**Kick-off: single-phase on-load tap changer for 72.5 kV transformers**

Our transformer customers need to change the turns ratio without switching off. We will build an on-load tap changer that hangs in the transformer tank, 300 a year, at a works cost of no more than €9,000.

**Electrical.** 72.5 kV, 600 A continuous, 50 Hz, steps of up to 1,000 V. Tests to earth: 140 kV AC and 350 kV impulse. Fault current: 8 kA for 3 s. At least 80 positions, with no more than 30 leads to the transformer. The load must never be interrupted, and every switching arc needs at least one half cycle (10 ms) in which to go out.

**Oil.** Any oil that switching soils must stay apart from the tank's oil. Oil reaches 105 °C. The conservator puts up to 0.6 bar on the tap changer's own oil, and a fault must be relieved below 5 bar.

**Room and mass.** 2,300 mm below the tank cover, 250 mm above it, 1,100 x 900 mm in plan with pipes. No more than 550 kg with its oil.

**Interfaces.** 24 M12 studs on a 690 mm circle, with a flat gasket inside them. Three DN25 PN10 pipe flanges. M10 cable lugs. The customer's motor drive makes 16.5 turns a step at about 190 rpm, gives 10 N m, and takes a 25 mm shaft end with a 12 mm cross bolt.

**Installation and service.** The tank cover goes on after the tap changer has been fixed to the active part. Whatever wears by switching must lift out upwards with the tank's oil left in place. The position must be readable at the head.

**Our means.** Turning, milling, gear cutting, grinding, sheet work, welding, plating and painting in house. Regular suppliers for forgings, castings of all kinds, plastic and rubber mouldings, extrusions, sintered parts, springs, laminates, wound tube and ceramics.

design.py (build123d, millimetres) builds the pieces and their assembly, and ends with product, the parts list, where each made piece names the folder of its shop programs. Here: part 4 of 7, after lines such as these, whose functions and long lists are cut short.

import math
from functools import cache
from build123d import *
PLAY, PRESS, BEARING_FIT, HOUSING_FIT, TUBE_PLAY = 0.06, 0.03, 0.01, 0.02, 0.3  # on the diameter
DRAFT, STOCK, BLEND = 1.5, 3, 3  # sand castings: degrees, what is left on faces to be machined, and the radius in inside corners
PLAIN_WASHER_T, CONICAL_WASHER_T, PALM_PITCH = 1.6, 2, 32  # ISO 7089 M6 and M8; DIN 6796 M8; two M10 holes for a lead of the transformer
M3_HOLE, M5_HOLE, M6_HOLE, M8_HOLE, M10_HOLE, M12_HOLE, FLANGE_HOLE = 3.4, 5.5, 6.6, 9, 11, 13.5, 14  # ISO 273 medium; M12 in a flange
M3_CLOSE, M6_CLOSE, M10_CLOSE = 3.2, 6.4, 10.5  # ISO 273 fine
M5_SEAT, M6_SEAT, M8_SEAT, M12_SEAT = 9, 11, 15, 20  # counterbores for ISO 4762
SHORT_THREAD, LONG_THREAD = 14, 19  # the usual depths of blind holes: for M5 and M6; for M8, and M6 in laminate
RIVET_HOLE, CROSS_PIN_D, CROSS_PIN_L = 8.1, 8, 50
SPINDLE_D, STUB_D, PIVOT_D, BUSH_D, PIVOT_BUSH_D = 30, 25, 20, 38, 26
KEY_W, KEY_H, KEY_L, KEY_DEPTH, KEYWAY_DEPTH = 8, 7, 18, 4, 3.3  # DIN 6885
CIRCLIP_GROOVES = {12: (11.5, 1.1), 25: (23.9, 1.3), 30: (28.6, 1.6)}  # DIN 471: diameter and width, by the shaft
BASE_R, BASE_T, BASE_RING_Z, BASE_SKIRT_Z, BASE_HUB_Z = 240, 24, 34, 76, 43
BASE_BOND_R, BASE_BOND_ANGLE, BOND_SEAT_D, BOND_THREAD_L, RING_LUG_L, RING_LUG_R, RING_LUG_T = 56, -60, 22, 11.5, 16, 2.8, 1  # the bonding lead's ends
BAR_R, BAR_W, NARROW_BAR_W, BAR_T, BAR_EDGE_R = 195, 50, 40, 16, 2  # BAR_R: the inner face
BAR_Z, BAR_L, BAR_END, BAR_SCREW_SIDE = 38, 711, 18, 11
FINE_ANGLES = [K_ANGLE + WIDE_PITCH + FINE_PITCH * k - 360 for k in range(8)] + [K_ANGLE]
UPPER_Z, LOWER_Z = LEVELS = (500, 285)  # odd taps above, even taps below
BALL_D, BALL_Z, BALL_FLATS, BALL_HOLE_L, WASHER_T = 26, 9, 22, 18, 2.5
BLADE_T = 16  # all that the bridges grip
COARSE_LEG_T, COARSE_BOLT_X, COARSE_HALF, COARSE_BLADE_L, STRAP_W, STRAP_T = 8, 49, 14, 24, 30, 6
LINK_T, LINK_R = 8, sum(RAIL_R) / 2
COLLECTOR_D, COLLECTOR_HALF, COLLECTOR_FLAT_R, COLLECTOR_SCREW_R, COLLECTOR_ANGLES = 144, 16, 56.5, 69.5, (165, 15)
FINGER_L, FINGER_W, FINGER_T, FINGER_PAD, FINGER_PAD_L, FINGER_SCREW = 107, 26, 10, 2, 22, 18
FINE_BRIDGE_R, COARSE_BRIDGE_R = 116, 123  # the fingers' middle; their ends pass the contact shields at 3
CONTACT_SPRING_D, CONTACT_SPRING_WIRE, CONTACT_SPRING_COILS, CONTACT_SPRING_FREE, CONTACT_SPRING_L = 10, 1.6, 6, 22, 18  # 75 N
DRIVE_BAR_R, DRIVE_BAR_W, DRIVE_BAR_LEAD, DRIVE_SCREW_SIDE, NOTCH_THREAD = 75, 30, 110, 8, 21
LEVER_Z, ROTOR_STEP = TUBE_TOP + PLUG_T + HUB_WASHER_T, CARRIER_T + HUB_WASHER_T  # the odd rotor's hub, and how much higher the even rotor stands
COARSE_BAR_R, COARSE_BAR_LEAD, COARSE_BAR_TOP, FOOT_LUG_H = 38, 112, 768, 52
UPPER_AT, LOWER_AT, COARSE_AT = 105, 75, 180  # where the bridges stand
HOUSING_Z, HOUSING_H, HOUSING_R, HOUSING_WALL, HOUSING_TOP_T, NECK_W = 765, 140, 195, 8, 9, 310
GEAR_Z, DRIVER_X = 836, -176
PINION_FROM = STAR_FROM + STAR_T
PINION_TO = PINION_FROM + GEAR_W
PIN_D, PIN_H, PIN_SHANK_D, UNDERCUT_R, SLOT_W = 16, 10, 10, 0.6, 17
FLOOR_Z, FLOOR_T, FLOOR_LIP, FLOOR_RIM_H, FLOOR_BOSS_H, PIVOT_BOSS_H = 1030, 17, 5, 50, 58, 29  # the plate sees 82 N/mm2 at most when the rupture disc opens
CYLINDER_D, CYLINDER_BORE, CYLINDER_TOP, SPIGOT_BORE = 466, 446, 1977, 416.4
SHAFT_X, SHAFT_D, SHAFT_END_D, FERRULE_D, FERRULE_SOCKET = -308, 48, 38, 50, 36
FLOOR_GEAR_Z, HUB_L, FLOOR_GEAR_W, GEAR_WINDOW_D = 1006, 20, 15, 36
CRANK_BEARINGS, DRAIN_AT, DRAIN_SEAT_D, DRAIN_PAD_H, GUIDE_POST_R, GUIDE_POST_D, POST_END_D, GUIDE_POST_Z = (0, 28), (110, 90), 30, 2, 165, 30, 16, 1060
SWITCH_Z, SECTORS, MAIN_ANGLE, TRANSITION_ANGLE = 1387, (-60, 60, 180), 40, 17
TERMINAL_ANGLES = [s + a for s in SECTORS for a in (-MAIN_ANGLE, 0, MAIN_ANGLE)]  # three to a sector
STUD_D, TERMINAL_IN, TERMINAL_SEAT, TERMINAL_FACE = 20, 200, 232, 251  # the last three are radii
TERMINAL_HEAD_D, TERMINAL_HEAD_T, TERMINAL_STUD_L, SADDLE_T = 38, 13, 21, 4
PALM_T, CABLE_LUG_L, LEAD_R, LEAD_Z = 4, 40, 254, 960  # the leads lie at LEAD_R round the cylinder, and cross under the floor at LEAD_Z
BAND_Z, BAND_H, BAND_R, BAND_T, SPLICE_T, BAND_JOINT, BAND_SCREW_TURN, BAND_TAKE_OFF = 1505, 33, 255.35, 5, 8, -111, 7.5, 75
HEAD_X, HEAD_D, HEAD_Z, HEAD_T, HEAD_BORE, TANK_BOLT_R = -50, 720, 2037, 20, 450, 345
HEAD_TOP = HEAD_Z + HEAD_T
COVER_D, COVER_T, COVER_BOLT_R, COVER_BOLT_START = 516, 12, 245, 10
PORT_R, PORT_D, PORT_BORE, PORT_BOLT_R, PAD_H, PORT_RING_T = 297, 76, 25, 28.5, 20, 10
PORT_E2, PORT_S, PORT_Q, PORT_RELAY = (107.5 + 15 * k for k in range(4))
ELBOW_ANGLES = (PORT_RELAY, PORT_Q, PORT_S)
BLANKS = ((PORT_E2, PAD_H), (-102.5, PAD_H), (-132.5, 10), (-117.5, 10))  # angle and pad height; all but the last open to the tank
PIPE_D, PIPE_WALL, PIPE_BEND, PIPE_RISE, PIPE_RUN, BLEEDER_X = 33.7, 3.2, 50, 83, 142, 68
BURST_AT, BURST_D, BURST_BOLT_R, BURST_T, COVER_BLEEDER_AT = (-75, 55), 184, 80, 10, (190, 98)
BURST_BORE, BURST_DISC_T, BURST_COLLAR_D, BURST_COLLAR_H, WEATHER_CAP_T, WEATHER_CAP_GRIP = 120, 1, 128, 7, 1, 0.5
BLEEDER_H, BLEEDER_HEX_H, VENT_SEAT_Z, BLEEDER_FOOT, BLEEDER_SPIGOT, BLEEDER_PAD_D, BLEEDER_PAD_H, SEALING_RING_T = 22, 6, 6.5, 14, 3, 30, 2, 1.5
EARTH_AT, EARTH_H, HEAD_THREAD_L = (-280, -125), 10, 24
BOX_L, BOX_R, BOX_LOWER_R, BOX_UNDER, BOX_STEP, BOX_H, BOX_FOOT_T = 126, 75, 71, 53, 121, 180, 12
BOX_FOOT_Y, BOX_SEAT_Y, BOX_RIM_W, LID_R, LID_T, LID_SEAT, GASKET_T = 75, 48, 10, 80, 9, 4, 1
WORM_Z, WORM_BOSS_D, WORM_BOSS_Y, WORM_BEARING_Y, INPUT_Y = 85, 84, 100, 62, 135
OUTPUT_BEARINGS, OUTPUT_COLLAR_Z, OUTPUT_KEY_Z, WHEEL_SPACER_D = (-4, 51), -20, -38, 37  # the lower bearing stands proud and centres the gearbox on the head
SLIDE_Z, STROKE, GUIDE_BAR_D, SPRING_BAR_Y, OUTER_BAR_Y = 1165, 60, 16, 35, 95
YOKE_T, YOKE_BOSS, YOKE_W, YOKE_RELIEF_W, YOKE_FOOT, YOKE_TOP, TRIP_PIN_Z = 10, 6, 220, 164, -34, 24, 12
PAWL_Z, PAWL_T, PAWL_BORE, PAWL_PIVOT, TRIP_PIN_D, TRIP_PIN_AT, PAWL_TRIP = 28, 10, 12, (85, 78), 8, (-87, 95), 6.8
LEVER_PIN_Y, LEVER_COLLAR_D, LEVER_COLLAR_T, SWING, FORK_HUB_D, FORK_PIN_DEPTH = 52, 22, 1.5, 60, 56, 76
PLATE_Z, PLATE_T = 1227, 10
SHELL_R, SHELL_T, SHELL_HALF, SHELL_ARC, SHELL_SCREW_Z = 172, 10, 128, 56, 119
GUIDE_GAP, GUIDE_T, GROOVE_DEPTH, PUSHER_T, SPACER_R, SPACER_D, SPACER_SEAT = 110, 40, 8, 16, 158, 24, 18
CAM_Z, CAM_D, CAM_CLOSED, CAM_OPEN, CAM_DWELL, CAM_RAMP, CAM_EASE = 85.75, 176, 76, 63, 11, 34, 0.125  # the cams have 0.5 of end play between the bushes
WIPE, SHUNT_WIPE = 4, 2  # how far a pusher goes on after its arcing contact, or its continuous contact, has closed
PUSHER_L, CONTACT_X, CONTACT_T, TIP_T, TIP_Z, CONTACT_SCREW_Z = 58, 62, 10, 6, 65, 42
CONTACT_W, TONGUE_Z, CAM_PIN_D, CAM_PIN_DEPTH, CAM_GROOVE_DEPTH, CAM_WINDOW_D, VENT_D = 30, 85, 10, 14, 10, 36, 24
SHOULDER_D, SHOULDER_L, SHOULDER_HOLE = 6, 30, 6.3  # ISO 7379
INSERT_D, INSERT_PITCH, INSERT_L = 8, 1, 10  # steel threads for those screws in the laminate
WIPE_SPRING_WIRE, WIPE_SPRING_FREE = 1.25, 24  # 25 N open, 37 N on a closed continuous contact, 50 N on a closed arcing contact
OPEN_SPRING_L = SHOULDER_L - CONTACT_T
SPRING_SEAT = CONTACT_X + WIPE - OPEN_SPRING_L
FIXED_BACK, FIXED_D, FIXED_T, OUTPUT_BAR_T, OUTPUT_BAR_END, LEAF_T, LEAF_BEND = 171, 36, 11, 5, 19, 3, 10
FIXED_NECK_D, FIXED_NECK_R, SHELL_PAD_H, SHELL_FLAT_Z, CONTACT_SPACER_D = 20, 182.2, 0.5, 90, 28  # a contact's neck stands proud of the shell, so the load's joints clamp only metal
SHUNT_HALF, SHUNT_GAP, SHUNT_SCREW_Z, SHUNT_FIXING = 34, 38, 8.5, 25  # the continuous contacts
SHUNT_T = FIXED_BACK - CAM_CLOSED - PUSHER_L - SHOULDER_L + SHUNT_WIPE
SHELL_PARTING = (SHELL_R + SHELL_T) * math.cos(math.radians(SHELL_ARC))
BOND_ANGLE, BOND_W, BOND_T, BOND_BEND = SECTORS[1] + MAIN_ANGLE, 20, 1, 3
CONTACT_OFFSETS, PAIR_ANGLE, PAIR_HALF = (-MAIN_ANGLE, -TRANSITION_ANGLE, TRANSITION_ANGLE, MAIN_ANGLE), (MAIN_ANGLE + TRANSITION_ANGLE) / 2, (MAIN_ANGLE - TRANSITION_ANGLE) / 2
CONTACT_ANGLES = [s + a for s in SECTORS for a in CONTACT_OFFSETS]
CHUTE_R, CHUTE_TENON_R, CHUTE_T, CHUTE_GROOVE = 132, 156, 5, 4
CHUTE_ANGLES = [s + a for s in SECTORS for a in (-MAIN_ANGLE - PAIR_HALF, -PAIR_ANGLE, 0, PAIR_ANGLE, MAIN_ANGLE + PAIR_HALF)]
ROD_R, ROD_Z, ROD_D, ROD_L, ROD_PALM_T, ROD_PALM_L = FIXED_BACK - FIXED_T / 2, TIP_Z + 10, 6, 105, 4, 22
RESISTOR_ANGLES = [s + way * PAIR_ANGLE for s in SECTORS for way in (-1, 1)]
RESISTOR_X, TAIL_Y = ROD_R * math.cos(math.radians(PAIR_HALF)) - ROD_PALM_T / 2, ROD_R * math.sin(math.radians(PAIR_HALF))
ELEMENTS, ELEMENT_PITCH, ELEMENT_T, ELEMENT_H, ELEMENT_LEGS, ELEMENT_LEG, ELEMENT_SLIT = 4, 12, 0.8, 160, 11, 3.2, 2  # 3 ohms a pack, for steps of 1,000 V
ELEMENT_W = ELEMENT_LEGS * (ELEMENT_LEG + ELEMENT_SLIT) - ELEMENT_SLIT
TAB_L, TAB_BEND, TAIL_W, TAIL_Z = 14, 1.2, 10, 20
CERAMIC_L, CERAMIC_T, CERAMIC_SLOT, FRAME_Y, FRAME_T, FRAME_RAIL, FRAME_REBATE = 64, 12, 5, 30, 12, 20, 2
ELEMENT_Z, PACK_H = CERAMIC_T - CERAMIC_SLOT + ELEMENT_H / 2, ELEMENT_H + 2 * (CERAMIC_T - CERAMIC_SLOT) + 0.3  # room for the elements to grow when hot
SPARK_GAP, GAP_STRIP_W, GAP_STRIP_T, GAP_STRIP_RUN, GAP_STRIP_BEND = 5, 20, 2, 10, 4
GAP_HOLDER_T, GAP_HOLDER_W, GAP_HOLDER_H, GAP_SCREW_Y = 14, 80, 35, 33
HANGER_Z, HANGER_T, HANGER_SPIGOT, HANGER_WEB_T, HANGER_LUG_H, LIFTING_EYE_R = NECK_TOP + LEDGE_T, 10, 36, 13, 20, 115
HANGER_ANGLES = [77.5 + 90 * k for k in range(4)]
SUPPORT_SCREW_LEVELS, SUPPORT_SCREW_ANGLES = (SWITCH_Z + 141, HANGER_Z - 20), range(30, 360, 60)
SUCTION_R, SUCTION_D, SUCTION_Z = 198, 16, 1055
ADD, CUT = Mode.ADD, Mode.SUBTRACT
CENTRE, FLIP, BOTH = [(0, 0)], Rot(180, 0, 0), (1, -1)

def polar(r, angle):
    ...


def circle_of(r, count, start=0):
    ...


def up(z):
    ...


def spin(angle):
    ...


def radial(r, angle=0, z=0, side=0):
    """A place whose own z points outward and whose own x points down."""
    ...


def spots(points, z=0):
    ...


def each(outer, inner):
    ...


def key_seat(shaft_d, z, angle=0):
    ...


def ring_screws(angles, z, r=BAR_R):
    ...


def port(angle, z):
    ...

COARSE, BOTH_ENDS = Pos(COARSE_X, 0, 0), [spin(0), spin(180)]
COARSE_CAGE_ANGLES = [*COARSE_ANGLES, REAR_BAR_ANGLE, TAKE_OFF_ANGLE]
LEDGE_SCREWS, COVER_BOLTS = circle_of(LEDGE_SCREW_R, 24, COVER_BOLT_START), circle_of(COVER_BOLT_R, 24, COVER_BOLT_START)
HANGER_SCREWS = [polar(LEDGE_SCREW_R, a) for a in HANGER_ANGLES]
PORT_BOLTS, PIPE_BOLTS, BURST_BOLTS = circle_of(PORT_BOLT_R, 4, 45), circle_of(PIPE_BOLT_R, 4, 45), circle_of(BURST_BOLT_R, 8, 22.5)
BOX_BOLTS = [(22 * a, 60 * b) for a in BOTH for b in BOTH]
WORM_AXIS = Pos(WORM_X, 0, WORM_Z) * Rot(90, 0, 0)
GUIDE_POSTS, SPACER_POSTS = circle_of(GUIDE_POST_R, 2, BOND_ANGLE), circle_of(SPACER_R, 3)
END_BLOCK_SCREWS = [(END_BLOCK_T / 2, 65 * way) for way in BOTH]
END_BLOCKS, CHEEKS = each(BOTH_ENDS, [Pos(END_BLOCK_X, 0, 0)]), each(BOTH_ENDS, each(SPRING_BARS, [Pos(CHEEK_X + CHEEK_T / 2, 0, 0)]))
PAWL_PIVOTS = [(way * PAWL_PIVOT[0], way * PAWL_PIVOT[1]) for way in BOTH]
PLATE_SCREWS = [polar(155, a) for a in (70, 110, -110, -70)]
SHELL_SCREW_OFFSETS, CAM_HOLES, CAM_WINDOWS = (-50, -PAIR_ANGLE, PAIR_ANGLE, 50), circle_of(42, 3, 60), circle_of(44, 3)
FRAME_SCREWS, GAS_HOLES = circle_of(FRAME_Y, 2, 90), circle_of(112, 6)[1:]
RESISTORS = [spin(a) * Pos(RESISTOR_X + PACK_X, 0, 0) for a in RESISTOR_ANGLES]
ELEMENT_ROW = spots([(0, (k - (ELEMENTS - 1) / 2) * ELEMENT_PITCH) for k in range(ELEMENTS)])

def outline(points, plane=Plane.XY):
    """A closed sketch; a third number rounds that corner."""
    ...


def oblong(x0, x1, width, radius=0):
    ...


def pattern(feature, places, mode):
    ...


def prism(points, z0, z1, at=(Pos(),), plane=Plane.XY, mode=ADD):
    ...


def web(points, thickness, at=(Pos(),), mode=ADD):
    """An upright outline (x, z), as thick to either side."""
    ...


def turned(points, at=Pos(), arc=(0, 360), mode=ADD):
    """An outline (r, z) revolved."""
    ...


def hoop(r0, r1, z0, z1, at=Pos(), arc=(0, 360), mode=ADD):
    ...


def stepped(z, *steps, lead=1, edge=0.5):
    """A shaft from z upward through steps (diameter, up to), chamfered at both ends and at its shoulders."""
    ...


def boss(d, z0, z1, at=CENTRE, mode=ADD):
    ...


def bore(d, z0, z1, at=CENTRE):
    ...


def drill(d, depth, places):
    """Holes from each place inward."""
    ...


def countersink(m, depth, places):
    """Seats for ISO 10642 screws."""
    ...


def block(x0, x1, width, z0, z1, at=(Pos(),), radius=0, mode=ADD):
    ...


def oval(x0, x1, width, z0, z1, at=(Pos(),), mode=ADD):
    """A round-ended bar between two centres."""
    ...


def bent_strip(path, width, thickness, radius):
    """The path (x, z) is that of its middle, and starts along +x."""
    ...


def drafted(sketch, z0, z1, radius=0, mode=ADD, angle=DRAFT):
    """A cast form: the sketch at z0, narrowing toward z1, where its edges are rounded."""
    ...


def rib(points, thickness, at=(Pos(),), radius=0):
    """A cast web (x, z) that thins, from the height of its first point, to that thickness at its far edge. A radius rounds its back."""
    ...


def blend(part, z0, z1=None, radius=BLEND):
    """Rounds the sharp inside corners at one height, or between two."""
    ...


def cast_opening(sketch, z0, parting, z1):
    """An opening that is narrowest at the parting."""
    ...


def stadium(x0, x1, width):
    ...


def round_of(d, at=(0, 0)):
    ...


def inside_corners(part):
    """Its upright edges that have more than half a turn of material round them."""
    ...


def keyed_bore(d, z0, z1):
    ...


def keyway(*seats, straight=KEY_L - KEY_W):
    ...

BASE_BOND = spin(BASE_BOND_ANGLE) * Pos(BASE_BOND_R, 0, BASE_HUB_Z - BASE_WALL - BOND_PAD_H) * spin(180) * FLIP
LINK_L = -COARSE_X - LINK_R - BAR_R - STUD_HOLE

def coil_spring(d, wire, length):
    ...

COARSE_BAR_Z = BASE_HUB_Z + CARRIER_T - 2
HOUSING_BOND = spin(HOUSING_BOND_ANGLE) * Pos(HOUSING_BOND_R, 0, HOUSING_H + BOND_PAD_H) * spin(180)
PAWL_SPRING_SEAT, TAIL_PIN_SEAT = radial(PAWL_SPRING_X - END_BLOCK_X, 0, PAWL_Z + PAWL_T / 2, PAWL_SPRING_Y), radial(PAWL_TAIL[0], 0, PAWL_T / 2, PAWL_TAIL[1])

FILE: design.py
BOND_THREAD = radial(SHELL_R + SHELL_T, BOND_ANGLE, PLATE_T / 2)


@cache
def make_accumulator_plate():
    with BuildPart() as plate:
        boss(2 * (SHELL_R + SHELL_T), 0, PLATE_T)
        bore(40, 0, PLATE_T)
        bore(POST_END_D, 0, PLATE_T, PAWL_PIVOTS + GUIDE_POSTS)
        bore(M8_HOLE, 0, PLATE_T, PLATE_SCREWS)
        countersink(8, PLATE_T, each(END_BLOCKS, spots(END_BLOCK_SCREWS, PLATE_T)))
        drill(5, SHORT_THREAD, [BOND_THREAD])
    return plate.part


@cache
def make_switch_fork():
    arm = [spin(FORK_AT - CAM_AT)]
    with BuildPart() as fork:
        boss(FORK_HUB_D, 0, HUB_L)
        block(0, 72, 38, 0, HUB_L, arm, radius=5)
        fillet(inside_corners(fork), 10)
        oval(LEVER_PIN_Y - 2, 90, PIN_D + 0.2, 0, HUB_L, arm, CUT)
        bore(SPINDLE_D, 0, HUB_L)
        drill(CROSS_PIN_D, FORK_PIN_DEPTH, [radial(FORK_HUB_D / 2, 180, HUB_L / 2)])
    return fork.part


# ======== Diverter switch

FORK_Z, FORK_AT, CAM_AT = SLIDE_Z + PAWL_Z + PAWL_T + 2, 90 + SWING / 2, SECTORS[1] + SWING / 2
SWITCH_KEYS = [key_seat(SPINDLE_D, z + HUB_L / 2, CAM_AT) for z in (CAM_Z, -CAM_Z - HUB_L)]
FORK_PIN = radial(CROSS_PIN_L / 2, CAM_AT + 180, FORK_Z + HUB_L / 2 - SWITCH_Z)


@cache
def make_switch_shaft():
    with BuildPart() as shaft:
        stepped(FORK_Z - 1 - SWITCH_Z, (SPINDLE_D - PLAY, -CAM_Z), (38, CAM_Z), (SPINDLE_D - PLAY, GUIDE_GAP + 28))
        keyway(*SWITCH_KEYS)
        drill(CROSS_PIN_D, CROSS_PIN_L, [FORK_PIN])
    return shaft.part


def cam_wall(offset):
    """One wall of the three-lobed groove: closed dwell, even ramp that is eased at each end, open dwell."""

    def ramp(lobe, way, f):
        rate, before, after = (CAM_CLOSED - CAM_OPEN) / (1 - CAM_EASE), max(CAM_EASE - f, 0), max(f - 1 + CAM_EASE, 0)
        r = CAM_CLOSED - rate * (f - CAM_EASE / 2 + (before**2 - after**2) / (2 * CAM_EASE))
        fall = rate * (1 - (before + after) / CAM_EASE) / math.radians(CAM_RAMP)
        angle = lobe + way * (CAM_DWELL + CAM_RAMP * f)
        return Vector(polar(r, angle)) + Vector(polar(offset, angle + way * math.degrees(math.atan2(fall, r))))

    with BuildSketch() as wall:
        with BuildLine():
            for lobe in (0, 120, 240):
                ThreePointArc(ramp(lobe, -1, 0), polar(CAM_CLOSED + offset, lobe), ramp(lobe, 1, 0))
                ThreePointArc(ramp(lobe, 1, 1), polar(CAM_OPEN + offset, lobe + 60), ramp(lobe + 120, -1, 1))
                for way in BOTH:
                    Spline(*[ramp(lobe, way, k / 24) for k in range(25)])
        make_face()
    return wall.sketch


@cache
def make_switch_cam():
    with BuildPart() as cam:
        boss(CAM_D, 0, HUB_L)
        extrude(cam_wall(CAM_PIN_D / 2 + 0.25), CAM_GROOVE_DEPTH, dir=(0, 0, 1), mode=CUT)
        extrude(cam_wall(-CAM_PIN_D / 2 - 0.05), CAM_GROOVE_DEPTH, dir=(0, 0, 1))
        keyed_bore(SPINDLE_D, 0, HUB_L)
        bore(M6_HOLE, 0, HUB_L, CAM_HOLES)
        bore(CAM_WINDOW_D, 0, HUB_L, CAM_WINDOWS)
    return cam.part


GUIDE_THREADS = [radial(SHELL_R, s + a, SHELL_SCREW_Z - GUIDE_GAP) for s in SECTORS for a in SHELL_SCREW_OFFSETS]
SUPPORT_THREADS = [radial(SHELL_R, a, SUPPORT_SCREW_LEVELS[0] - SWITCH_Z - GUIDE_GAP) for a in SUPPORT_SCREW_ANGLES]
# the spark gap stands on +x, between an odd and an even main contact's rod
GAP_TURN, GAP_Y = RESISTOR_ANGLES[2], (BALL_D + SPARK_GAP) / 2
GAP_STRIP = spin(GAP_TURN) * Pos(RESISTOR_X - ELEMENT_T, -TAIL_Y, 0) * Plane.YZ.rotated((0, 0, 180)).location
GAP_KNEE = (GAP_STRIP * Pos(GAP_STRIP_RUN, 0, GAP_STRIP_T / 2)).position
GAP_HOLDER, GAP_SCREWS = Pos(GAP_KNEE.X - (GAP_STRIP_T + GAP_HOLDER_T) / 2, 0, 0), circle_of(GAP_SCREW_Y, 2, 90)
DECK_THREADS = each(RESISTORS, spots(FRAME_SCREWS, GUIDE_T)) + each([GAP_HOLDER], spots(GAP_SCREWS, GUIDE_T))


def guide_plate():
    """Drawn as the upper one stands: the grooved face down, on z = 0."""
    boss(2 * SHELL_R, 0, GUIDE_T)
    bore(BUSH_D, 0, GUIDE_T)
    oval(90, SHELL_R, PUSHER_T + 0.2, 0, GROOVE_DEPTH, [spin(a) for a in CONTACT_ANGLES], CUT)
    oval(CHUTE_R + 0.8, CHUTE_TENON_R - 0.8, CHUTE_T + 0.3, 0, CHUTE_GROOVE, [spin(a) for a in CHUTE_ANGLES], CUT)
    drill(6, LONG_THREAD, GUIDE_THREADS)
    bore(M8_HOLE, 0, GUIDE_T, SPACER_POSTS)
    bore(M8_SEAT, SPACER_SEAT, GUIDE_T, SPACER_POSTS)


@cache
def make_lower_guide_plate():
    with BuildPart() as plate:
        guide_plate()
        bore(8, GUIDE_T - 25, GUIDE_T, PLATE_SCREWS)
    return plate.part


@cache
def make_upper_guide_plate():
    with BuildPart() as plate:
        guide_plate()
        hoop(SHELL_R - TUBE_PLAY / 2, SHELL_R, SHELL_HALF - GUIDE_GAP - 1, GUIDE_T, mode=CUT)
        bore(28, 0, GUIDE_T, GAS_HOLES)  # gas from the arcs rises here
        bore(ROD_D + 1, 0, GUIDE_T, [polar(ROD_R, a) for a in CONTACT_ANGLES])
        drill(6, 20, DECK_THREADS)
        drill(8, LONG_THREAD, SUPPORT_THREADS)
    return plate.part


CAM_PINS = [up(TONGUE_Z), FLIP * up(TONGUE_Z)]

CONTACT_SEATS, SHUNT_SEATS = ([radial(x, 0, way * z) for way in BOTH] for x, z in ((SPRING_SEAT, CONTACT_SCREW_Z), (PUSHER_L, SHUNT_SCREW_Z)))


@cache
def make_contact_pusher():
    tall = GUIDE_GAP + GROOVE_DEPTH - 0.2
    with BuildPart() as pusher:
        web([(-10, -TONGUE_Z), (29, -TONGUE_Z, 4.5), (29, -tall, 2), (PUSHER_L, -tall, 2), (PUSHER_L, tall, 2), (29, tall, 2), (29, TONGUE_Z, 4.5), (-10, TONGUE_Z)], PUSHER_T)
        drill(CAM_PIN_D, CAM_PIN_DEPTH, CAM_PINS)
        drill(M6_SEAT, PUSHER_L - SPRING_SEAT, each(CONTACT_SEATS, [FLIP]))
        drill(INSERT_D, SHORT_THREAD, CONTACT_SEATS + SHUNT_SEATS)
    return pusher.part


@cache
def make_moving_contact():
    """Bridges an upper and a lower fixed contact; it slides on two shoulder screws against their springs."""
    with BuildPart() as bar:
        oval(-TIP_Z, TIP_Z, CONTACT_W, 0, CONTACT_T)
        bore(SHOULDER_HOLE, 0, CONTACT_T, circle_of(CONTACT_SCREW_Z, 2))
        bore(M6_SEAT, 0, CONTACT_T, circle_of(SHUNT_SCREW_Z, 2))
    return bar.part


@cache
def make_continuous_bridge():
    """Carries the load at rest, beside a main contact. With half of that one's wipe it opens first and closes last, so it never draws an arc."""
    with BuildPart() as bridge:
        block(-SHUNT_HALF, SHUNT_HALF, CONTACT_W, 0, CONTACT_T, radius=5)
        bore(SHOULDER_HOLE, 0, CONTACT_T, circle_of(SHUNT_SCREW_Z, 2))
    return bridge.part


@cache
def make_open_contact_spring():
    return coil_spring(CONTACT_SPRING_D, WIPE_SPRING_WIRE, OPEN_SPRING_L)


@cache
def make_wiped_contact_spring():
    return coil_spring(CONTACT_SPRING_D, WIPE_SPRING_WIRE, OPEN_SPRING_L - WIPE)


@cache
def make_shunt_contact_spring():
    return coil_spring(CONTACT_SPRING_D, WIPE_SPRING_WIRE, OPEN_SPRING_L - SHUNT_WIPE)


@cache
def make_continuous_contact():
    with BuildPart() as contact:  # brazed to the side of a main fixed contact, and screwed to the shell
        block(10, TIP_Z - SHUNT_GAP / 2, FIXED_D, -SHUNT_T, 0)
        fillet(contact.edges().filter_by(Axis.Z).group_by(Axis.X)[-1], 6)
        bore(FIXED_D + 0.1, -SHUNT_T, 0)
        bore(6, -SHUNT_T, 0, [(SHUNT_FIXING, 0)])
    return contact.part


@cache
def make_arc_chute():
    """Stands between two contacts, with a tenon in each guide plate; its ribs cool the arc's gas and lengthen the creepage path."""
    half, shoulder, reach = CHUTE_T / 2, GUIDE_GAP - 1.2, GUIDE_GAP + CHUTE_GROOVE - 0.1
    end = [(reach, CHUTE_R, 1), (reach, CHUTE_TENON_R, 1), (shoulder, CHUTE_TENON_R, 1), (shoulder, SHELL_R - 0.2, 1)]
    with BuildPart() as chute:
        drafted(outline([*end, *[(-x, y, r) for x, y, r in end[::-1]]]), 0, half, 0.6)
        for z in (way * (TIP_Z + 10 * k) for way in BOTH for k in range(-2, 3)):
            drafted(Pos(z, 0) * spin(90) * stadium(CHUTE_R + 6, SHELL_R - 6, 4), half, half + 3, 1, angle=5)
        mirror(about=Plane.XY)
    return chute.part


@cache
def make_arcing_tip():
    with BuildPart() as tip:
        turned([(0, 0), (14, 0), (14, TIP_T, 2), (0, TIP_T)])
    return tip.part


ROD_SOCKET, FIXED_NECK_L, FIXED_THREAD_L = radial(FIXED_D / 2, 180, -FIXED_T / 2), FIXED_NECK_R - FIXED_BACK, 17.5


@cache
def make_fixed_contact():
    with BuildPart() as contact:
        stepped(-FIXED_T, (FIXED_D, 0), (FIXED_NECK_D, FIXED_NECK_L), lead=0.5)
        drill(8, FIXED_THREAD_L, [up(FIXED_NECK_L)])
        drill(ROD_D, 12, [ROD_SOCKET])
    return contact.part


@cache
def make_contact_spacer():
    with BuildPart() as spacer:  # lies on an upper contact as the output bar does on a lower one
        hoop(M8_HOLE / 2, CONTACT_SPACER_D / 2, 0, OUTPUT_BAR_T)
    return spacer.part


def shell_holes(r, heights, offsets):
    return [radial(r, a, z) for z in heights for a in offsets]


@cache
def shell_moulding():
    r, low = SHELL_R + SHELL_T, SHELL_R / 2
    side = [(x, SHELL_HALF - abs(x - SHELL_PARTING) * math.tan(math.radians(1))) for x in (low, SHELL_PARTING, r + 1)]
    with BuildPart() as moulding:
        hoop(SHELL_R, r, -SHELL_HALF - 1, SHELL_HALF + 1, arc=(-SHELL_ARC, SHELL_ARC))
        web([*side, *[(x, -z) for x, z in side[::-1]]], 2 * r, mode=Mode.INTERSECT)
        # flat seats: inside for the contacts' backs, outside for the upper transition contacts' spacers
        web([(FIXED_BACK, -SHELL_FLAT_Z), (FIXED_BACK, SHELL_FLAT_Z), (FIXED_BACK + 2, SHELL_FLAT_Z + 2), (FIXED_BACK + 2, -SHELL_FLAT_Z - 2)], FIXED_D + 4, [spin(a) for a in CONTACT_OFFSETS])
        for pad in shell_holes(r + SHELL_PAD_H, [TIP_Z], CONTACT_OFFSETS[1:3]):
            turned([(0, 0), (CONTACT_SPACER_D / 2, 0), (CONTACT_SPACER_D / 2 + 2, -2), (0, -2)], pad)
    return moulding.part


SHELL_HOLES = (
    (FIXED_NECK_D + 0.5, shell_holes(SHELL_R + SHELL_T + SHELL_PAD_H, (TIP_Z, -TIP_Z), CONTACT_OFFSETS)),
    (M6_HOLE, shell_holes(SHELL_R + SHELL_T, (SHELL_SCREW_Z, -SHELL_SCREW_Z), SHELL_SCREW_OFFSETS)),
    (M6_HOLE, shell_holes(SHELL_R + SHELL_T, (TIP_Z - SHUNT_FIXING, SHUNT_FIXING - TIP_Z), (-MAIN_ANGLE, MAIN_ANGLE))),
    (VENT_D, shell_holes(SHELL_R + SHELL_T, (95, 30, -30), SHELL_SCREW_OFFSETS[1:3]) + shell_holes(SHELL_R + SHELL_T, (95, -TIP_Z), [0])),  # the last one takes the nut of the output's plug contact
)


@cache
def make_contact_shell():
    with BuildPart() as shell:
        add(shell_moulding())
        for d, places in SHELL_HOLES:
            drill(d, SHELL_T + 2, places)
    return shell.part


LEAF_R = FIXED_NECK_R + OUTPUT_BAR_T
LEAF_RISE = TERMINAL_IN - LEAF_R - LEAF_T / 2
LEAF_PATH = [(-14, LEAF_T / 2), (22, LEAF_T / 2), (TIP_Z - 14, LEAF_RISE), (TIP_Z + 7, LEAF_RISE), (TIP_Z + 19, LEAF_RISE - 5)]  # its tip keeps three spark gaps from the output's screws
BOND_SCREW, BOND_DROP = SWITCH_Z - TIP_Z - PLATE_Z - PLATE_T / 2, LEAF_R - SHELL_R - SHELL_T
BOND_FLATS = ((LEAF_R, -12, BOND_SCREW - 28), (SHELL_R + SHELL_T, BOND_SCREW - 10, BOND_SCREW + 10), (GUIDE_POST_R + GUIDE_POST_D / 2, BOND_SCREW + 30, BOND_SCREW + 42))  # radius, from, to
BOND_PATH = [*[(x, r - LEAF_R + BOND_T / 2) for r, *ends in BOND_FLATS for x in ends], (BOND_SCREW + 54, -2)]


def output_bar_point(angle, along):
    """A point of the bar's middle, so far along the flat at that angle; the first main contact is the origin."""
    x, y, _ = (spin(angle + MAIN_ANGLE) * Pos(LEAF_R - OUTPUT_BAR_T / 2, along)).position
    return y, LEAF_R - x


OUTPUT_FLATS = sorted([0, *CONTACT_OFFSETS])
OUTPUT_BENDS = [output_bar_point(a, (LEAF_R - OUTPUT_BAR_T / 2) * math.tan(math.radians(b - a) / 2)) for a, b in zip(OUTPUT_FLATS, OUTPUT_FLATS[1:])]
OUTPUT_PATH = [output_bar_point(-MAIN_ANGLE, -OUTPUT_BAR_END), *OUTPUT_BENDS, output_bar_point(MAIN_ANGLE, OUTPUT_BAR_END)]


@cache
def make_output_bar():
    with BuildPart() as bar:  # folded, with a flat for each lower contact and one for the plug contact
        bent_strip(OUTPUT_PATH, CONTACT_W, OUTPUT_BAR_T, LEAF_BEND)
        drill(M8_HOLE, OUTPUT_BAR_T, [up(LEAF_R) * Rot(0, -a - MAIN_ANGLE, 0) * up(-FIXED_NECK_R) for a in OUTPUT_FLATS])
    return bar.part


@cache
def make_plug_contact():
    """A leaf that slides onto a wall terminal as the insert is lowered."""
    with BuildPart() as leaf:
        bent_strip(LEAF_PATH, CONTACT_W, LEAF_T, LEAF_BEND)
        bore(M8_HOLE, 0, LEAF_T)
    return leaf.part


@cache
def make_bonding_leaf():
    """Holds the accumulator and, through a guide post, the floor and the gear housing at the output's potential."""
    with BuildPart() as leaf:
        bent_strip(BOND_PATH, BOND_W, BOND_T, BOND_BEND)
        bore(M8_HOLE, 0, BOND_T)
        bore(6, -BOND_DROP, 0, [(BOND_SCREW, 0)])
    return leaf.part


ROD_EYE = radial(ROD_PALM_T / 2, 0, GUIDE_GAP + GUIDE_T + TAIL_Z - ROD_Z)


@cache
def make_resistor_rod():
    with BuildPart() as rod:  # screwed into an upper fixed contact; a resistor's tail is bolted to its palm
        stepped(0, (ROD_D, ROD_L), lead=0.5)
        block(ROD_PALM_T / 2, ROD_D, ROD_D, ROD_L - ROD_PALM_L, ROD_L, BOTH_ENDS, mode=CUT)
        drill(M3_CLOSE, ROD_D, [ROD_EYE])
    return rod.part


FRAME_H = PACK_H - 2 * (CERAMIC_T - FRAME_REBATE)


@cache
def make_resistor_frame():
    side, window = CERAMIC_L / 2, FRAME_H / 2 - FRAME_RAIL
    with BuildPart() as frame:
        block(-side, side, FRAME_T, -FRAME_H / 2, FRAME_H / 2)
        web([(x * (side - 12), z * window, 8) for x, z in ((-1, -1), (1, -1), (1, 1), (-1, 1))], FRAME_T, mode=CUT)
        bore(6, window, FRAME_H / 2)
        bore(M6_HOLE, -FRAME_H / 2, -window)
    return frame.part


TAB_Z, TAB_X = TAIL_Z - ELEMENT_Z, ELEMENT_W / 2 + TAB_L - ELEMENT_T / 2


@cache
def make_resistor_element():
    """A meander with a tab at each end. Every other one stands on its head, so that the tabs meet and are welded in series."""
    half, pitch = ELEMENT_H / 2, ELEMENT_LEG + ELEMENT_SLIT
    slits = [Pos(ELEMENT_W / 2 - k * pitch, 0, 0) for k in range(1, ELEMENT_LEGS, 2)]
    with BuildPart() as tab:
        bent_strip([(ELEMENT_W / 2, 0), (TAB_X, 0), (TAB_X, ELEMENT_PITCH / 2)], TAIL_W, ELEMENT_T, TAB_BEND)
    with BuildPart() as element:
        block(-ELEMENT_W / 2, ELEMENT_W / 2, ELEMENT_T, -half, half)
        block(0, ELEMENT_SLIT, ELEMENT_T, -half, half - ELEMENT_LEG, each([Pos(), Rot(0, 180, 0)], slits), mode=CUT)
        pattern(tab, each([up(TAB_Z), up(-TAB_Z) * spin(180)], [Plane.XZ.location]), ADD)
    return element.part


@cache
def make_resistor_tail():
    with BuildPart() as tail:  # welded over an outer element's tab
        block(-TAIL_W / 2, TAIL_Y - (ELEMENTS - 1) * ELEMENT_PITCH / 2 - 2, TAIL_W, -ELEMENT_T, 0, radius=1)
        bore(M3_HOLE, -ELEMENT_T, 0)
    return tail.part


@cache
def make_ceramic_clamp():
    side, edge = CERAMIC_L / 2, FRAME_Y + FRAME_T / 2
    with BuildPart() as clamp:  # a slot for each element, a rebate for each frame, and ducts for the oil between them
        block(-side, side, 2 * edge, 0, CERAMIC_T, radius=2)
        block(edge - FRAME_T - 0.3, edge, CERAMIC_L, CERAMIC_T - FRAME_REBATE, CERAMIC_T, [spin(90), spin(-90)], mode=CUT)
        oval(-ELEMENT_W / 2, ELEMENT_W / 2, 2 * ELEMENT_T, CERAMIC_T - CERAMIC_SLOT, CERAMIC_T, ELEMENT_ROW, CUT)
        oval(12 - side, side - 12, 4, 0, CERAMIC_T, each(ELEMENT_ROW[1:], [Pos(0, -ELEMENT_PITCH / 2)]), CUT)
        bore(7, 0, CERAMIC_T, FRAME_SCREWS)
    return clamp.part


GAP_BOLTS = [radial(GAP_HOLDER_T / 2, 0, TAIL_Z, way * GAP_Y) for way in BOTH]
GAP_EYE = Pos(GAP_STRIP_RUN, 0, GAP_STRIP_T / 2) * Rot(0, -GAP_TURN, 0) * Pos(GAP_KNEE.Y - GAP_Y, 0, 0)
GAP_PATH = [(-TAIL_W / 2, GAP_STRIP_T / 2), (GAP_STRIP_RUN, GAP_STRIP_T / 2), tuple((GAP_EYE * Pos(GAP_STRIP_W / 2, 0, 0)).position)[::2]]


@cache
def make_spark_gap_holder():
    """Carries two ball electrodes, which flash over before the open contacts do when a surge comes between two taps."""
    with BuildPart() as holder:
        block(-GAP_HOLDER_T / 2, GAP_HOLDER_T / 2, GAP_HOLDER_W, 0, GAP_HOLDER_H)
        bore(M6_HOLE, 0, GAP_HOLDER_H, GAP_SCREWS)
        drill(M10_CLOSE, GAP_HOLDER_T, GAP_BOLTS)
    return holder.part


@cache
def make_spark_gap_strip():
    with BuildPart() as strip:
        bent_strip(GAP_PATH, GAP_STRIP_W, GAP_STRIP_T, GAP_STRIP_BEND)
        bore(M3_HOLE, 0, GAP_STRIP_T)
        drill(M10_HOLE, GAP_STRIP_T, [GAP_EYE * up(GAP_STRIP_T / 2)])
    return strip.part


@cache
def make_spacer_post():
    with BuildPart() as post:  # holds the guide plates together while the shells are off
        stepped(-GUIDE_GAP, (SPACER_D, GUIDE_GAP))
        drill(8, 22, [up(GUIDE_GAP), FLIP * up(GUIDE_GAP)])
    return post.part


SUPPORT_SCREWS = shell_holes(SHELL_R + SHELL_T, SUPPORT_SCREW_LEVELS, SUPPORT_SCREW_ANGLES)
SUPPORT_VENTS = shell_holes(SHELL_R + SHELL_T, (60, 400), range(0, 360, 20))  # oil flows past the resistors
SUPPORT_L = HANGER_Z - SWITCH_Z - SHELL_HALF
SUPPORT_SEATS = ((0, GUIDE_GAP + GUIDE_T - SHELL_HALF + 2), (SUPPORT_L - HANGER_SPIGOT - 2, SUPPORT_L))


@cache
def make_support_cylinder():
    foot = SWITCH_Z + SHELL_HALF
    with BuildPart() as cylinder:
        hoop(SHELL_R - 1, SHELL_R + SHELL_T, 0, SUPPORT_L)
        for z0, z1 in SUPPORT_SEATS:
            bore(2 * SHELL_R, z0, z1)
        drill(M8_HOLE, 12, each([up(-foot)], SUPPORT_SCREWS))
        drill(VENT_D, 12, SUPPORT_VENTS)
    return cylinder.part


@cache
def support_plate_casting():
    inner, outer = SHELL_R - 14, SHELL_R + STOCK
    with BuildPart() as casting:
        turned([(0, -HANGER_WEB_T), (inner - 1, -HANGER_WEB_T, 4), (inner, -HANGER_SPIGOT, 2), (outer, -HANGER_SPIGOT, 2), (outer + 1, -STOCK), (outer + 0.9, 0), (0, 0)])
        for at in circle_of(95, 4, 45):
            cast_opening(round_of(90, at), -HANGER_WEB_T, -STOCK, 0)
        rib([(85, 0), (145, 0), (130, HANGER_LUG_H, 8), (100, HANGER_LUG_H, 8)], 12, BOTH_ENDS)  # lifting lugs
        blend(casting, 0)
        for angle in HANGER_ANGLES:
            drafted(spin(angle) * oblong(inner - 6, HEAD_BORE / 2 - 1.5, 30, 4), -STOCK, HANGER_T)
        blend(casting, 0, radius=2)
    return casting.part


HANGER_CUT = [(SHELL_R - TUBE_PLAY / 2, 0), (SHELL_R - TUBE_PLAY / 2, -HANGER_SPIGOT), (HEAD_BORE / 2, -HANGER_SPIGOT), (HEAD_BORE / 2, 0)]
LIFTING_EYES = [Pos(way * LIFTING_EYE_R, 0, 0) * radial(7, 90, HANGER_LUG_H - 11) for way in BOTH]


@cache
def make_support_plate():
    with BuildPart() as plate:
        add(support_plate_casting())
        turned(HANGER_CUT, mode=CUT)
        bore(M8_HOLE, 0, HANGER_T, HANGER_SCREWS)
        drill(12, 14, LIFTING_EYES)
        drill(8, 30, each([up(-HANGER_Z)], SUPPORT_SCREWS[6:]))
    return plate.part


# ======== Standard parts

ACROSS_FLATS = {3: 5.5, 8: 13, 10: 16, 12: 18, 16: 24, 20: 30}


def hexagon(across, z0, z1, mode=ADD):
    prism(circle_of(across / math.sqrt(3), 6), z0, z1, mode=mode)


def hex_head(across, height):
    flat = across / 2
    hexagon(across, 0, height)
    turned([(flat - 0.2, height), (flat + 3.3, height - 2), (flat + 3.3, height)], mode=CUT)


@cache
def make_cap_screw(m, length):
    head, key = {3: (5.5, 2.5), 4: (7, 3), 5: (8.5, 4), 6: (10, 5), 8: (13, 6), 12: (18, 10)}[m]
    with BuildPart() as screw:
        stepped(-length, (m, 0), (head, m), lead=0.5, edge=0)
        hexagon(key, m / 2, m, CUT)
    return screw.part


@cache
def make_button_screw(m, length):
    with BuildPart() as screw:
        turned([(0, -length), (m / 2, -length), (m / 2, 0), (0.875 * m, 0), (0.875 * m, 0.08 * m), (0.62 * m, 0.55 * m, 0.4 * m), (0, 0.55 * m)])
        hexagon(m / 2 + 1, 0.2 * m, m, CUT)
    return screw.part


@cache
def make_sunk_screw(m, length):
    with BuildPart() as screw:
        turned([(0, -length), (m / 2, -length), (m / 2, -0.62 * m), (1.12 * m, 0), (0, 0)])
        hexagon(m / 2 + 1, -0.44 * m, 0, CUT)
    return screw.part


@cache
def make_shoulder_screw(length):
    with BuildPart() as screw:
        stepped(-9.5, (5, -2.4), (3.86, 0), (SHOULDER_D, length), (10, length + 4.5), lead=0.4, edge=0)
        hexagon(3, length + 2.1, length + 4.5, CUT)
    return screw.part


@cache
def make_thread_insert():
    with BuildPart() as insert:
        hoop(2.5, INSERT_D / 2, -INSERT_L, 0)
    return insert.part


@cache
def make_set_screw(m, length):
    with BuildPart() as screw:  # with a dog point
        stepped(-length, (2 * m / 3, m / 2 + 0.25 - length), (m, 0), lead=0.2, edge=0)
        hexagon(m / 2, -m / 2, 0, CUT)
    return screw.part


@cache
def make_bolt(m, length):
    with BuildPart() as bolt:
        hex_head(ACROSS_FLATS[m], {8: 5.3, 10: 6.4, 12: 7.5}[m])
        boss(m, -length, 0)
    return bolt.part


@cache
def make_joint_bolt():
    with BuildPart() as bolt:  # its conical washer is captive, and pressed flat
        add(up(CONICAL_WASHER_T) * make_bolt(8, 20))
        boss(18, 0, CONICAL_WASHER_T)
    return bolt.part


@cache
def make_shunt_screw():
    with BuildPart() as screw:  # its plain washer is captive
        add(up(PLAIN_WASHER_T) * make_button_screw(6, 20))
        boss(12, 0, PLAIN_WASHER_T)
    return screw.part


@cache
def make_nut(m, height):
    with BuildPart() as nut:
        hex_head(ACROSS_FLATS[m], height)
        bore(m, 0, height)
    return nut.part


@cache
def make_dome_nut(m):
    r = 0.475 * ACROSS_FLATS[m]
    with BuildPart() as nut:
        hex_head(ACROSS_FLATS[m], 0.8 * m)
        turned([(0, 0.8 * m), (r, 0.8 * m), (r, 2 * m, r - 0.3), (0, 2 * m)])
        bore(m, 0, 1.2 * m)
    return nut.part


@cache
def make_ring(inside, outside, width):
    """A washer, or one ring of a ball bearing."""
    with BuildPart() as ring:
        hoop(inside / 2, outside / 2, 0, width)
    return ring.part


@cache
def make_disc(d, thickness):
    with BuildPart() as disc:
        boss(d, 0, thickness)
    return disc.part


@cache
def make_rupture_disc():
    with BuildPart() as disc:  # its scores and its vacuum support are left out
        boss(BURST_D, 0, BURST_DISC_T)
        bore(M10_HOLE, 0, BURST_DISC_T, BURST_BOLTS)
    return disc.part


@cache
def make_weather_cap():
    with BuildPart() as cap:
        boss(BURST_COLLAR_D + 2 * WEATHER_CAP_T, 1 - BURST_COLLAR_H, WEATHER_CAP_T)
        fillet(cap.edges().sort_by(Axis.Z)[-1], WEATHER_CAP_T)
        bore(BURST_COLLAR_D - WEATHER_CAP_GRIP, -BURST_COLLAR_H, 0)
    return cap.part


@cache
def make_dowel(d, length):
    with BuildPart() as pin:
        stepped(0, (d, length), lead=d / 10)
    return pin.part


RIVET_GRIP = round((CYLINDER_D - SPIGOT_BORE) / 2)


@cache
def make_rivet():
    with BuildPart() as rivet:
        turned([(0, 4.8), (5, 4.8, 5), (7, 0), (4, 0), (4, -RIVET_GRIP), (7, -RIVET_GRIP), (5, -RIVET_GRIP - 4.8, 5), (0, -RIVET_GRIP - 4.8)])
    return rivet.part


@cache
def make_o_ring(inside, cord):
    with BuildPart() as ring:
        Torus((inside + cord) / 2, cord / 2)
    return ring.part


BUSHES = {PIVOT_D: (PIVOT_BUSH_D, 32, 3), SPINDLE_D: (BUSH_D, 46, 4)}  # outside, flange and its thickness, by the bore


@cache
def make_bush(d, length):
    outside, flange, t = BUSHES[d]
    with BuildPart() as bush:
        stepped(t - length, (outside, 0), (flange, t), lead=0.6)
        bore(d, t - length, t)
    return bush.part


@cache
def make_key():
    with BuildPart() as key:
        oval((KEY_W - KEY_L) / 2, (KEY_L - KEY_W) / 2, KEY_W, 0, KEY_H)
    return key.part


@cache
def make_square_key(length):
    with BuildPart() as key:
        block(-length / 2, length / 2, KEY_W, 0, KEY_H)
    return key.part


@cache
def make_shaft_circlip(d):
    t, width, lug, wide, gap = {12: (1, 1.8, 3.3, 3.4, 3.3), 25: (1.2, 3, 4.4, 4, 4.2), 30: (1.5, 3.5, 5, 4, 4.2)}[d]
    inner, across, hole = CIRCLIP_GROOVES[d][0] / 2, (gap + wide) / 2, wide / 2
    with BuildPart() as clip:
        with BuildSketch() as flat:
            with Locations((0, 0.2 * width)):
                Circle(inner + 0.8 * width)
            with Locations(*[(way * across, -0.6 * inner) for way in BOTH]):
                Rectangle(wide, inner + lug, align=(Align.CENTER, Align.MAX))
            Circle(inner + lug, mode=Mode.INTERSECT)
            Circle(inner, mode=CUT)
            Rectangle(gap, inner + 2 * lug, align=(Align.CENTER, Align.MAX), mode=CUT)
            fillet(flat.vertices(), 0.15 * width)
            with Locations(*[(way * across, -math.sqrt((inner + lug - hole) ** 2 - across**2)) for way in BOTH]):
                Circle(hole / 2, mode=CUT)
        extrude(amount=t)
    return clip.part


@cache
def make_bore_circlip():
    outer, t, width, lug, hole, gap = 24.75, 1.75, 4.4, 6.4, 2.5, 7.3
    reach, across = outer - lug + hole, gap / 2 + hole
    turn = math.asin(across / reach)
    with BuildPart() as clip:
        with BuildSketch() as flat:
            Circle(outer + width)
            with Locations((0, -0.2 * width)):
                Circle(outer - 0.8 * width, mode=CUT)
            with Locations(spin(math.degrees(turn)) * Pos(-gap / 4, -outer)):
                Rectangle(2 * hole + gap / 2, 2 * lug)
            mirror(about=Plane.YZ)
            Circle(outer, mode=Mode.INTERSECT)
            Rectangle(gap, 2 * outer, align=(Align.CENTER, Align.MAX), mode=CUT)
            fillet(flat.vertices(), 0.2 * width)
            with Locations(*[(way * across, -reach * math.cos(turn)) for way in BOTH]):
                Circle(hole / 2, mode=CUT)
        extrude(amount=t)
    return clip.part


@cache
def make_shaft_seal(d, outside, width):
    r, room = d / 2, (outside - d) / 2
    ring = [(0.93, 0), (1, 0.1), (1, 0.9), (0.93, 1), (0.76, 1), (0.72, 0.95), (0.72, 0.28)]
    lip = [(0.3, 0.28), (0.25, 0.42), (0.3, 0.56), (0.3, 0.76), (0.36, 0.8), (0.36, 0.88), (0.3, 0.95), (0.23, 0.95), (0, 0.72), (0.205, 0.28), (0.22, 0)]
    with BuildPart() as seal:
        turned([*[(r + a * room, b * width) for a, b in ring], *[(r + a * width, b * width) for a, b in lip]])
    return seal.part


@cache
def make_cable_lug(barrel_d):
    with BuildPart() as lug:  # for an M10 stud
        prism([(-11, -11, 10), (16, -11), (22, -8), (22, 8), (16, 11), (-11, 11, 10)], 0, PALM_T)
        turned([(0, 18), (4, 18), (barrel_d / 2, 24, 3), (barrel_d / 2, CABLE_LUG_L), (0, CABLE_LUG_L)], radial(0, 0, PALM_T / 2))
        bore(10.5, 0, PALM_T)
    return lug.part


@cache
def make_ring_lug():
    with BuildPart() as lug:  # DIN 46234, 6-6
        boss(11, 0, RING_LUG_T)
        block(0, RING_LUG_L - 5, 5, 0, RING_LUG_T)
        hoop(0, RING_LUG_R, RING_LUG_L - 6, RING_LUG_L, radial(0, 0, RING_LUG_R + 0.1))
        bore(6.5, 0, RING_LUG_T)
    return lug.part


if __name__ == "__main__":
    upper, lower, coarse = spin(UPPER_AT), spin(LOWER_AT), COARSE * spin(COARSE_AT)
    bars = [cage * spin(a) * Pos(BAR_R, 0, 0) for cage, angles in ((Pos(), FINE_ANGLES), (COARSE, COARSE_CAGE_ANGLES)) for a in angles]
    end_shields = each(bars, [radial(BAR_T, 0, BAR_Z + z) * spin(90) for z in (BAR_END, BAR_L - BAR_END)])
    taps = each(bars[:9], [radial(0, 0, z) for z in LEVELS])
    coarse_taps = each(bars[9:14], [up(z) for z in LEVELS])
    coarse_bolts = each(coarse_taps, [Pos(COARSE_BOLT_X, 0, 0) * radial(NARROW_BAR_W / 2, 90)])
    coarse_screws = each(bars[9:15], [radial(BAR_T, 0, z) for z in LEVELS]) + each(bars[15:], ring_screws([0], LOWER_Z, BAR_T))
    link = COARSE * Pos(LINK_R, 0, UPPER_Z + BLADE_T / 2)
    collectors = [up(z) * spin(angle) for angle, z in zip(COLLECTOR_ANGLES, LEVELS)]
    drive_bars = [upper * spin(DRIVE_BAR_LEAD) * Pos(DRIVE_BAR_R, 0, BASE_HUB_Z), lower * spin(-DRIVE_BAR_LEAD) * Pos(DRIVE_BAR_R, 0, BASE_HUB_Z + ROTOR_STEP)]
    bridges = [upper * Pos(FINE_BRIDGE_R, 0, UPPER_Z), lower * Pos(FINE_BRIDGE_R, 0, LOWER_Z), *[coarse * Pos(COARSE_BRIDGE_R, 0, z) for z in LEVELS]]
    bridge_screws = each(bridges, [Pos(way * FINGER_SCREW, 0, 0) for way in BOTH])
    coarse_bar = coarse * spin(COARSE_BAR_LEAD) * Pos(COARSE_BAR_R, 0, COARSE_BAR_Z)
    wheels = [upper * up(GEAR_Z), lower * up(GEAR_Z) * FLIP]
    driver = Pos(DRIVER_X, 0, GEAR_Z) * spin(-90)
    crank_ends = [driver, driver * spin(180) * FLIP]
    stars = [Pos(DRIVER_X, 0, GEAR_Z) * side for side in (Pos(), FLIP)]
    coarse_gears = [coarse * up(GEAR_Z + z) for z in (PINION_FROM, -PINION_TO)]
    shaft, coupling, switch = Pos(SHAFT_X, 0, 0), Pos(DRIVER_X, 0, FLOOR_GEAR_Z), up(SWITCH_Z)
    box = shaft * up(HEAD_TOP)
    lid, worm = box * up(BOX_H + GASKET_T), box * WORM_AXIS
    worm_ends = [worm * side * up(WORM_BEARING_Y) for side in (Pos(), FLIP)]
    bearings = [up(FLOOR_Z + z) for z in CRANK_BEARINGS] + [box * up(z) for z in OUTPUT_BEARINGS]

    def terminal(angle, layer):
        return radial(TERMINAL_FACE + layer * PALM_T, angle, SWITCH_Z)

    terminals, saddles = ([radial(r, a, SWITCH_Z) for a in TERMINAL_ANGLES] for r in (TERMINAL_SEAT, CYLINDER_BORE / 2 - SADDLE_T))
    t4, _, t3, t6, _, t5, t2, _, t1 = TERMINAL_ANGLES
    # terminal, layer, and the way the lug points from straight down; two to a lead, but for the leads from the collectors
    lugs = [(t1, 0, 0), (t2, 0, 0), (t1, 1, 172), (t3, 0, -25), (t3, 1, 180), (t5, 0, 180), (t2, 1, -70), (t6, 1, 70), (t6, 0, 0), (t4, 0, 12)]
    lug_places = [terminal(angle, layer) * spin(turn) for angle, layer, turn in lugs]
    strap_washers = [*each(coarse_bolts, [up(-STRAP_T) * FLIP]), *each([link], spots([(0, 0), (LINK_L, 0)], LINK_T))]
    terminal_washers = [terminal(a, max(1, sum(lug[0] == a for lug in lugs))) for a in TERMINAL_ANGLES]
    ring_lugs = [BASE_BOND, up(HOUSING_Z) * HOUSING_BOND]
    band, suction = up(BAND_Z) * spin(BAND_JOINT), spin(PORT_S) * Pos(SUCTION_R, 0, 0)
    burst, earth = Pos(*BURST_AT, HEAD_TOP + COVER_T + BURST_T), Pos(*EARTH_AT, HEAD_TOP + EARTH_H)
    ports = [port(a, HEAD_TOP + PAD_H) for a in ELBOW_ANGLES] + [port(a, HEAD_TOP + height) for a, height in BLANKS]
    pipe_flanges = each(ports[:3], [radial(PIPE_RUN, 0, PIPE_RISE)])
    flange_bolts = each(pipe_flanges, each(spots(PIPE_BOLTS), [FLIP]))
    burst_bolts = each([burst], spots(BURST_BOLTS, BURST_T))

    head_bolts = spots(COVER_BOLTS, HEAD_TOP + COVER_T) + each(ports, spots(PORT_BOLTS, PORT_RING_T)) + each([box], spots(BOX_BOLTS, BOX_FOOT_T))
    bleeders = [ports[2] * Pos(BLEEDER_X, 0, PIPE_RISE + PIPE_D / 2), Pos(*COVER_BLEEDER_AT, HEAD_TOP + COVER_T + BLEEDER_PAD_H + SEALING_RING_T)]
    slides, pawls, pawl_level = Pos(-STROKE / 2, 0, SLIDE_Z), [spin(a) * Pos(*PAWL_PIVOT, SLIDE_Z + PAWL_Z) for a in (0, 180)], SLIDE_Z + PAWL_Z + PAWL_T / 2
    winding, halves = slides * up(YOKE_FOOT - PLATE_T), [switch, switch * FLIP]
    set_pawls, pawl_seats = [pawls[0], pawls[1] * spin(-PAWL_TRIP)], each([up(SLIDE_Z)], each(END_BLOCKS, [PAWL_SPRING_SEAT * FLIP]))
    pushers = [switch * spin(s + a) * Pos(CAM_CLOSED if a > 0 else CAM_OPEN, 0, 0) for s in SECTORS for a in CONTACT_OFFSETS]
    fixed = [radial(FIXED_BACK, a, SWITCH_Z + way * TIP_Z) for way in BOTH for a in CONTACT_ANGLES]
    CONTACTS = range(1, len(CONTACT_ANGLES) + 1)
    MAINS = [k for k, offset in zip(CONTACTS, 3 * CONTACT_OFFSETS) if abs(offset) == MAIN_ANGLE]
    shells, deck = [switch * spin(a) for a in SECTORS], switch * up(GUIDE_GAP + GUIDE_T)
    # twelve moving contacts, then six continuous bridges: the pusher's number, the springs' seats, the wipe, and how far it is pressed back
    riders = [(k, seats, wipe, wipe * (CONTACT_OFFSETS[(k - 1) % 4] > 0)) for numbers, seats, wipe in ((CONTACTS, CONTACT_SEATS, WIPE), (MAINS, SHUNT_SEATS, SHUNT_WIPE)) for k in numbers]
    rider_places = [pushers[k - 1] * radial(seats[0].position.X + OPEN_SPRING_L - pressed) for k, seats, _, pressed in riders]
    spring_seats = [pushers[k - 1] * seat for k, seats, *_ in riders for seat in seats]
    spring_kinds = [{0: "Open contact spring", SHUNT_WIPE: "Shunt contact spring", WIPE: "Wiped contact spring"}[pressed] for _, seats, _, pressed in riders for _ in seats]

    def seats_of(spring):
        return [seat for seat, kind in zip(spring_seats, spring_kinds) if kind == spring]
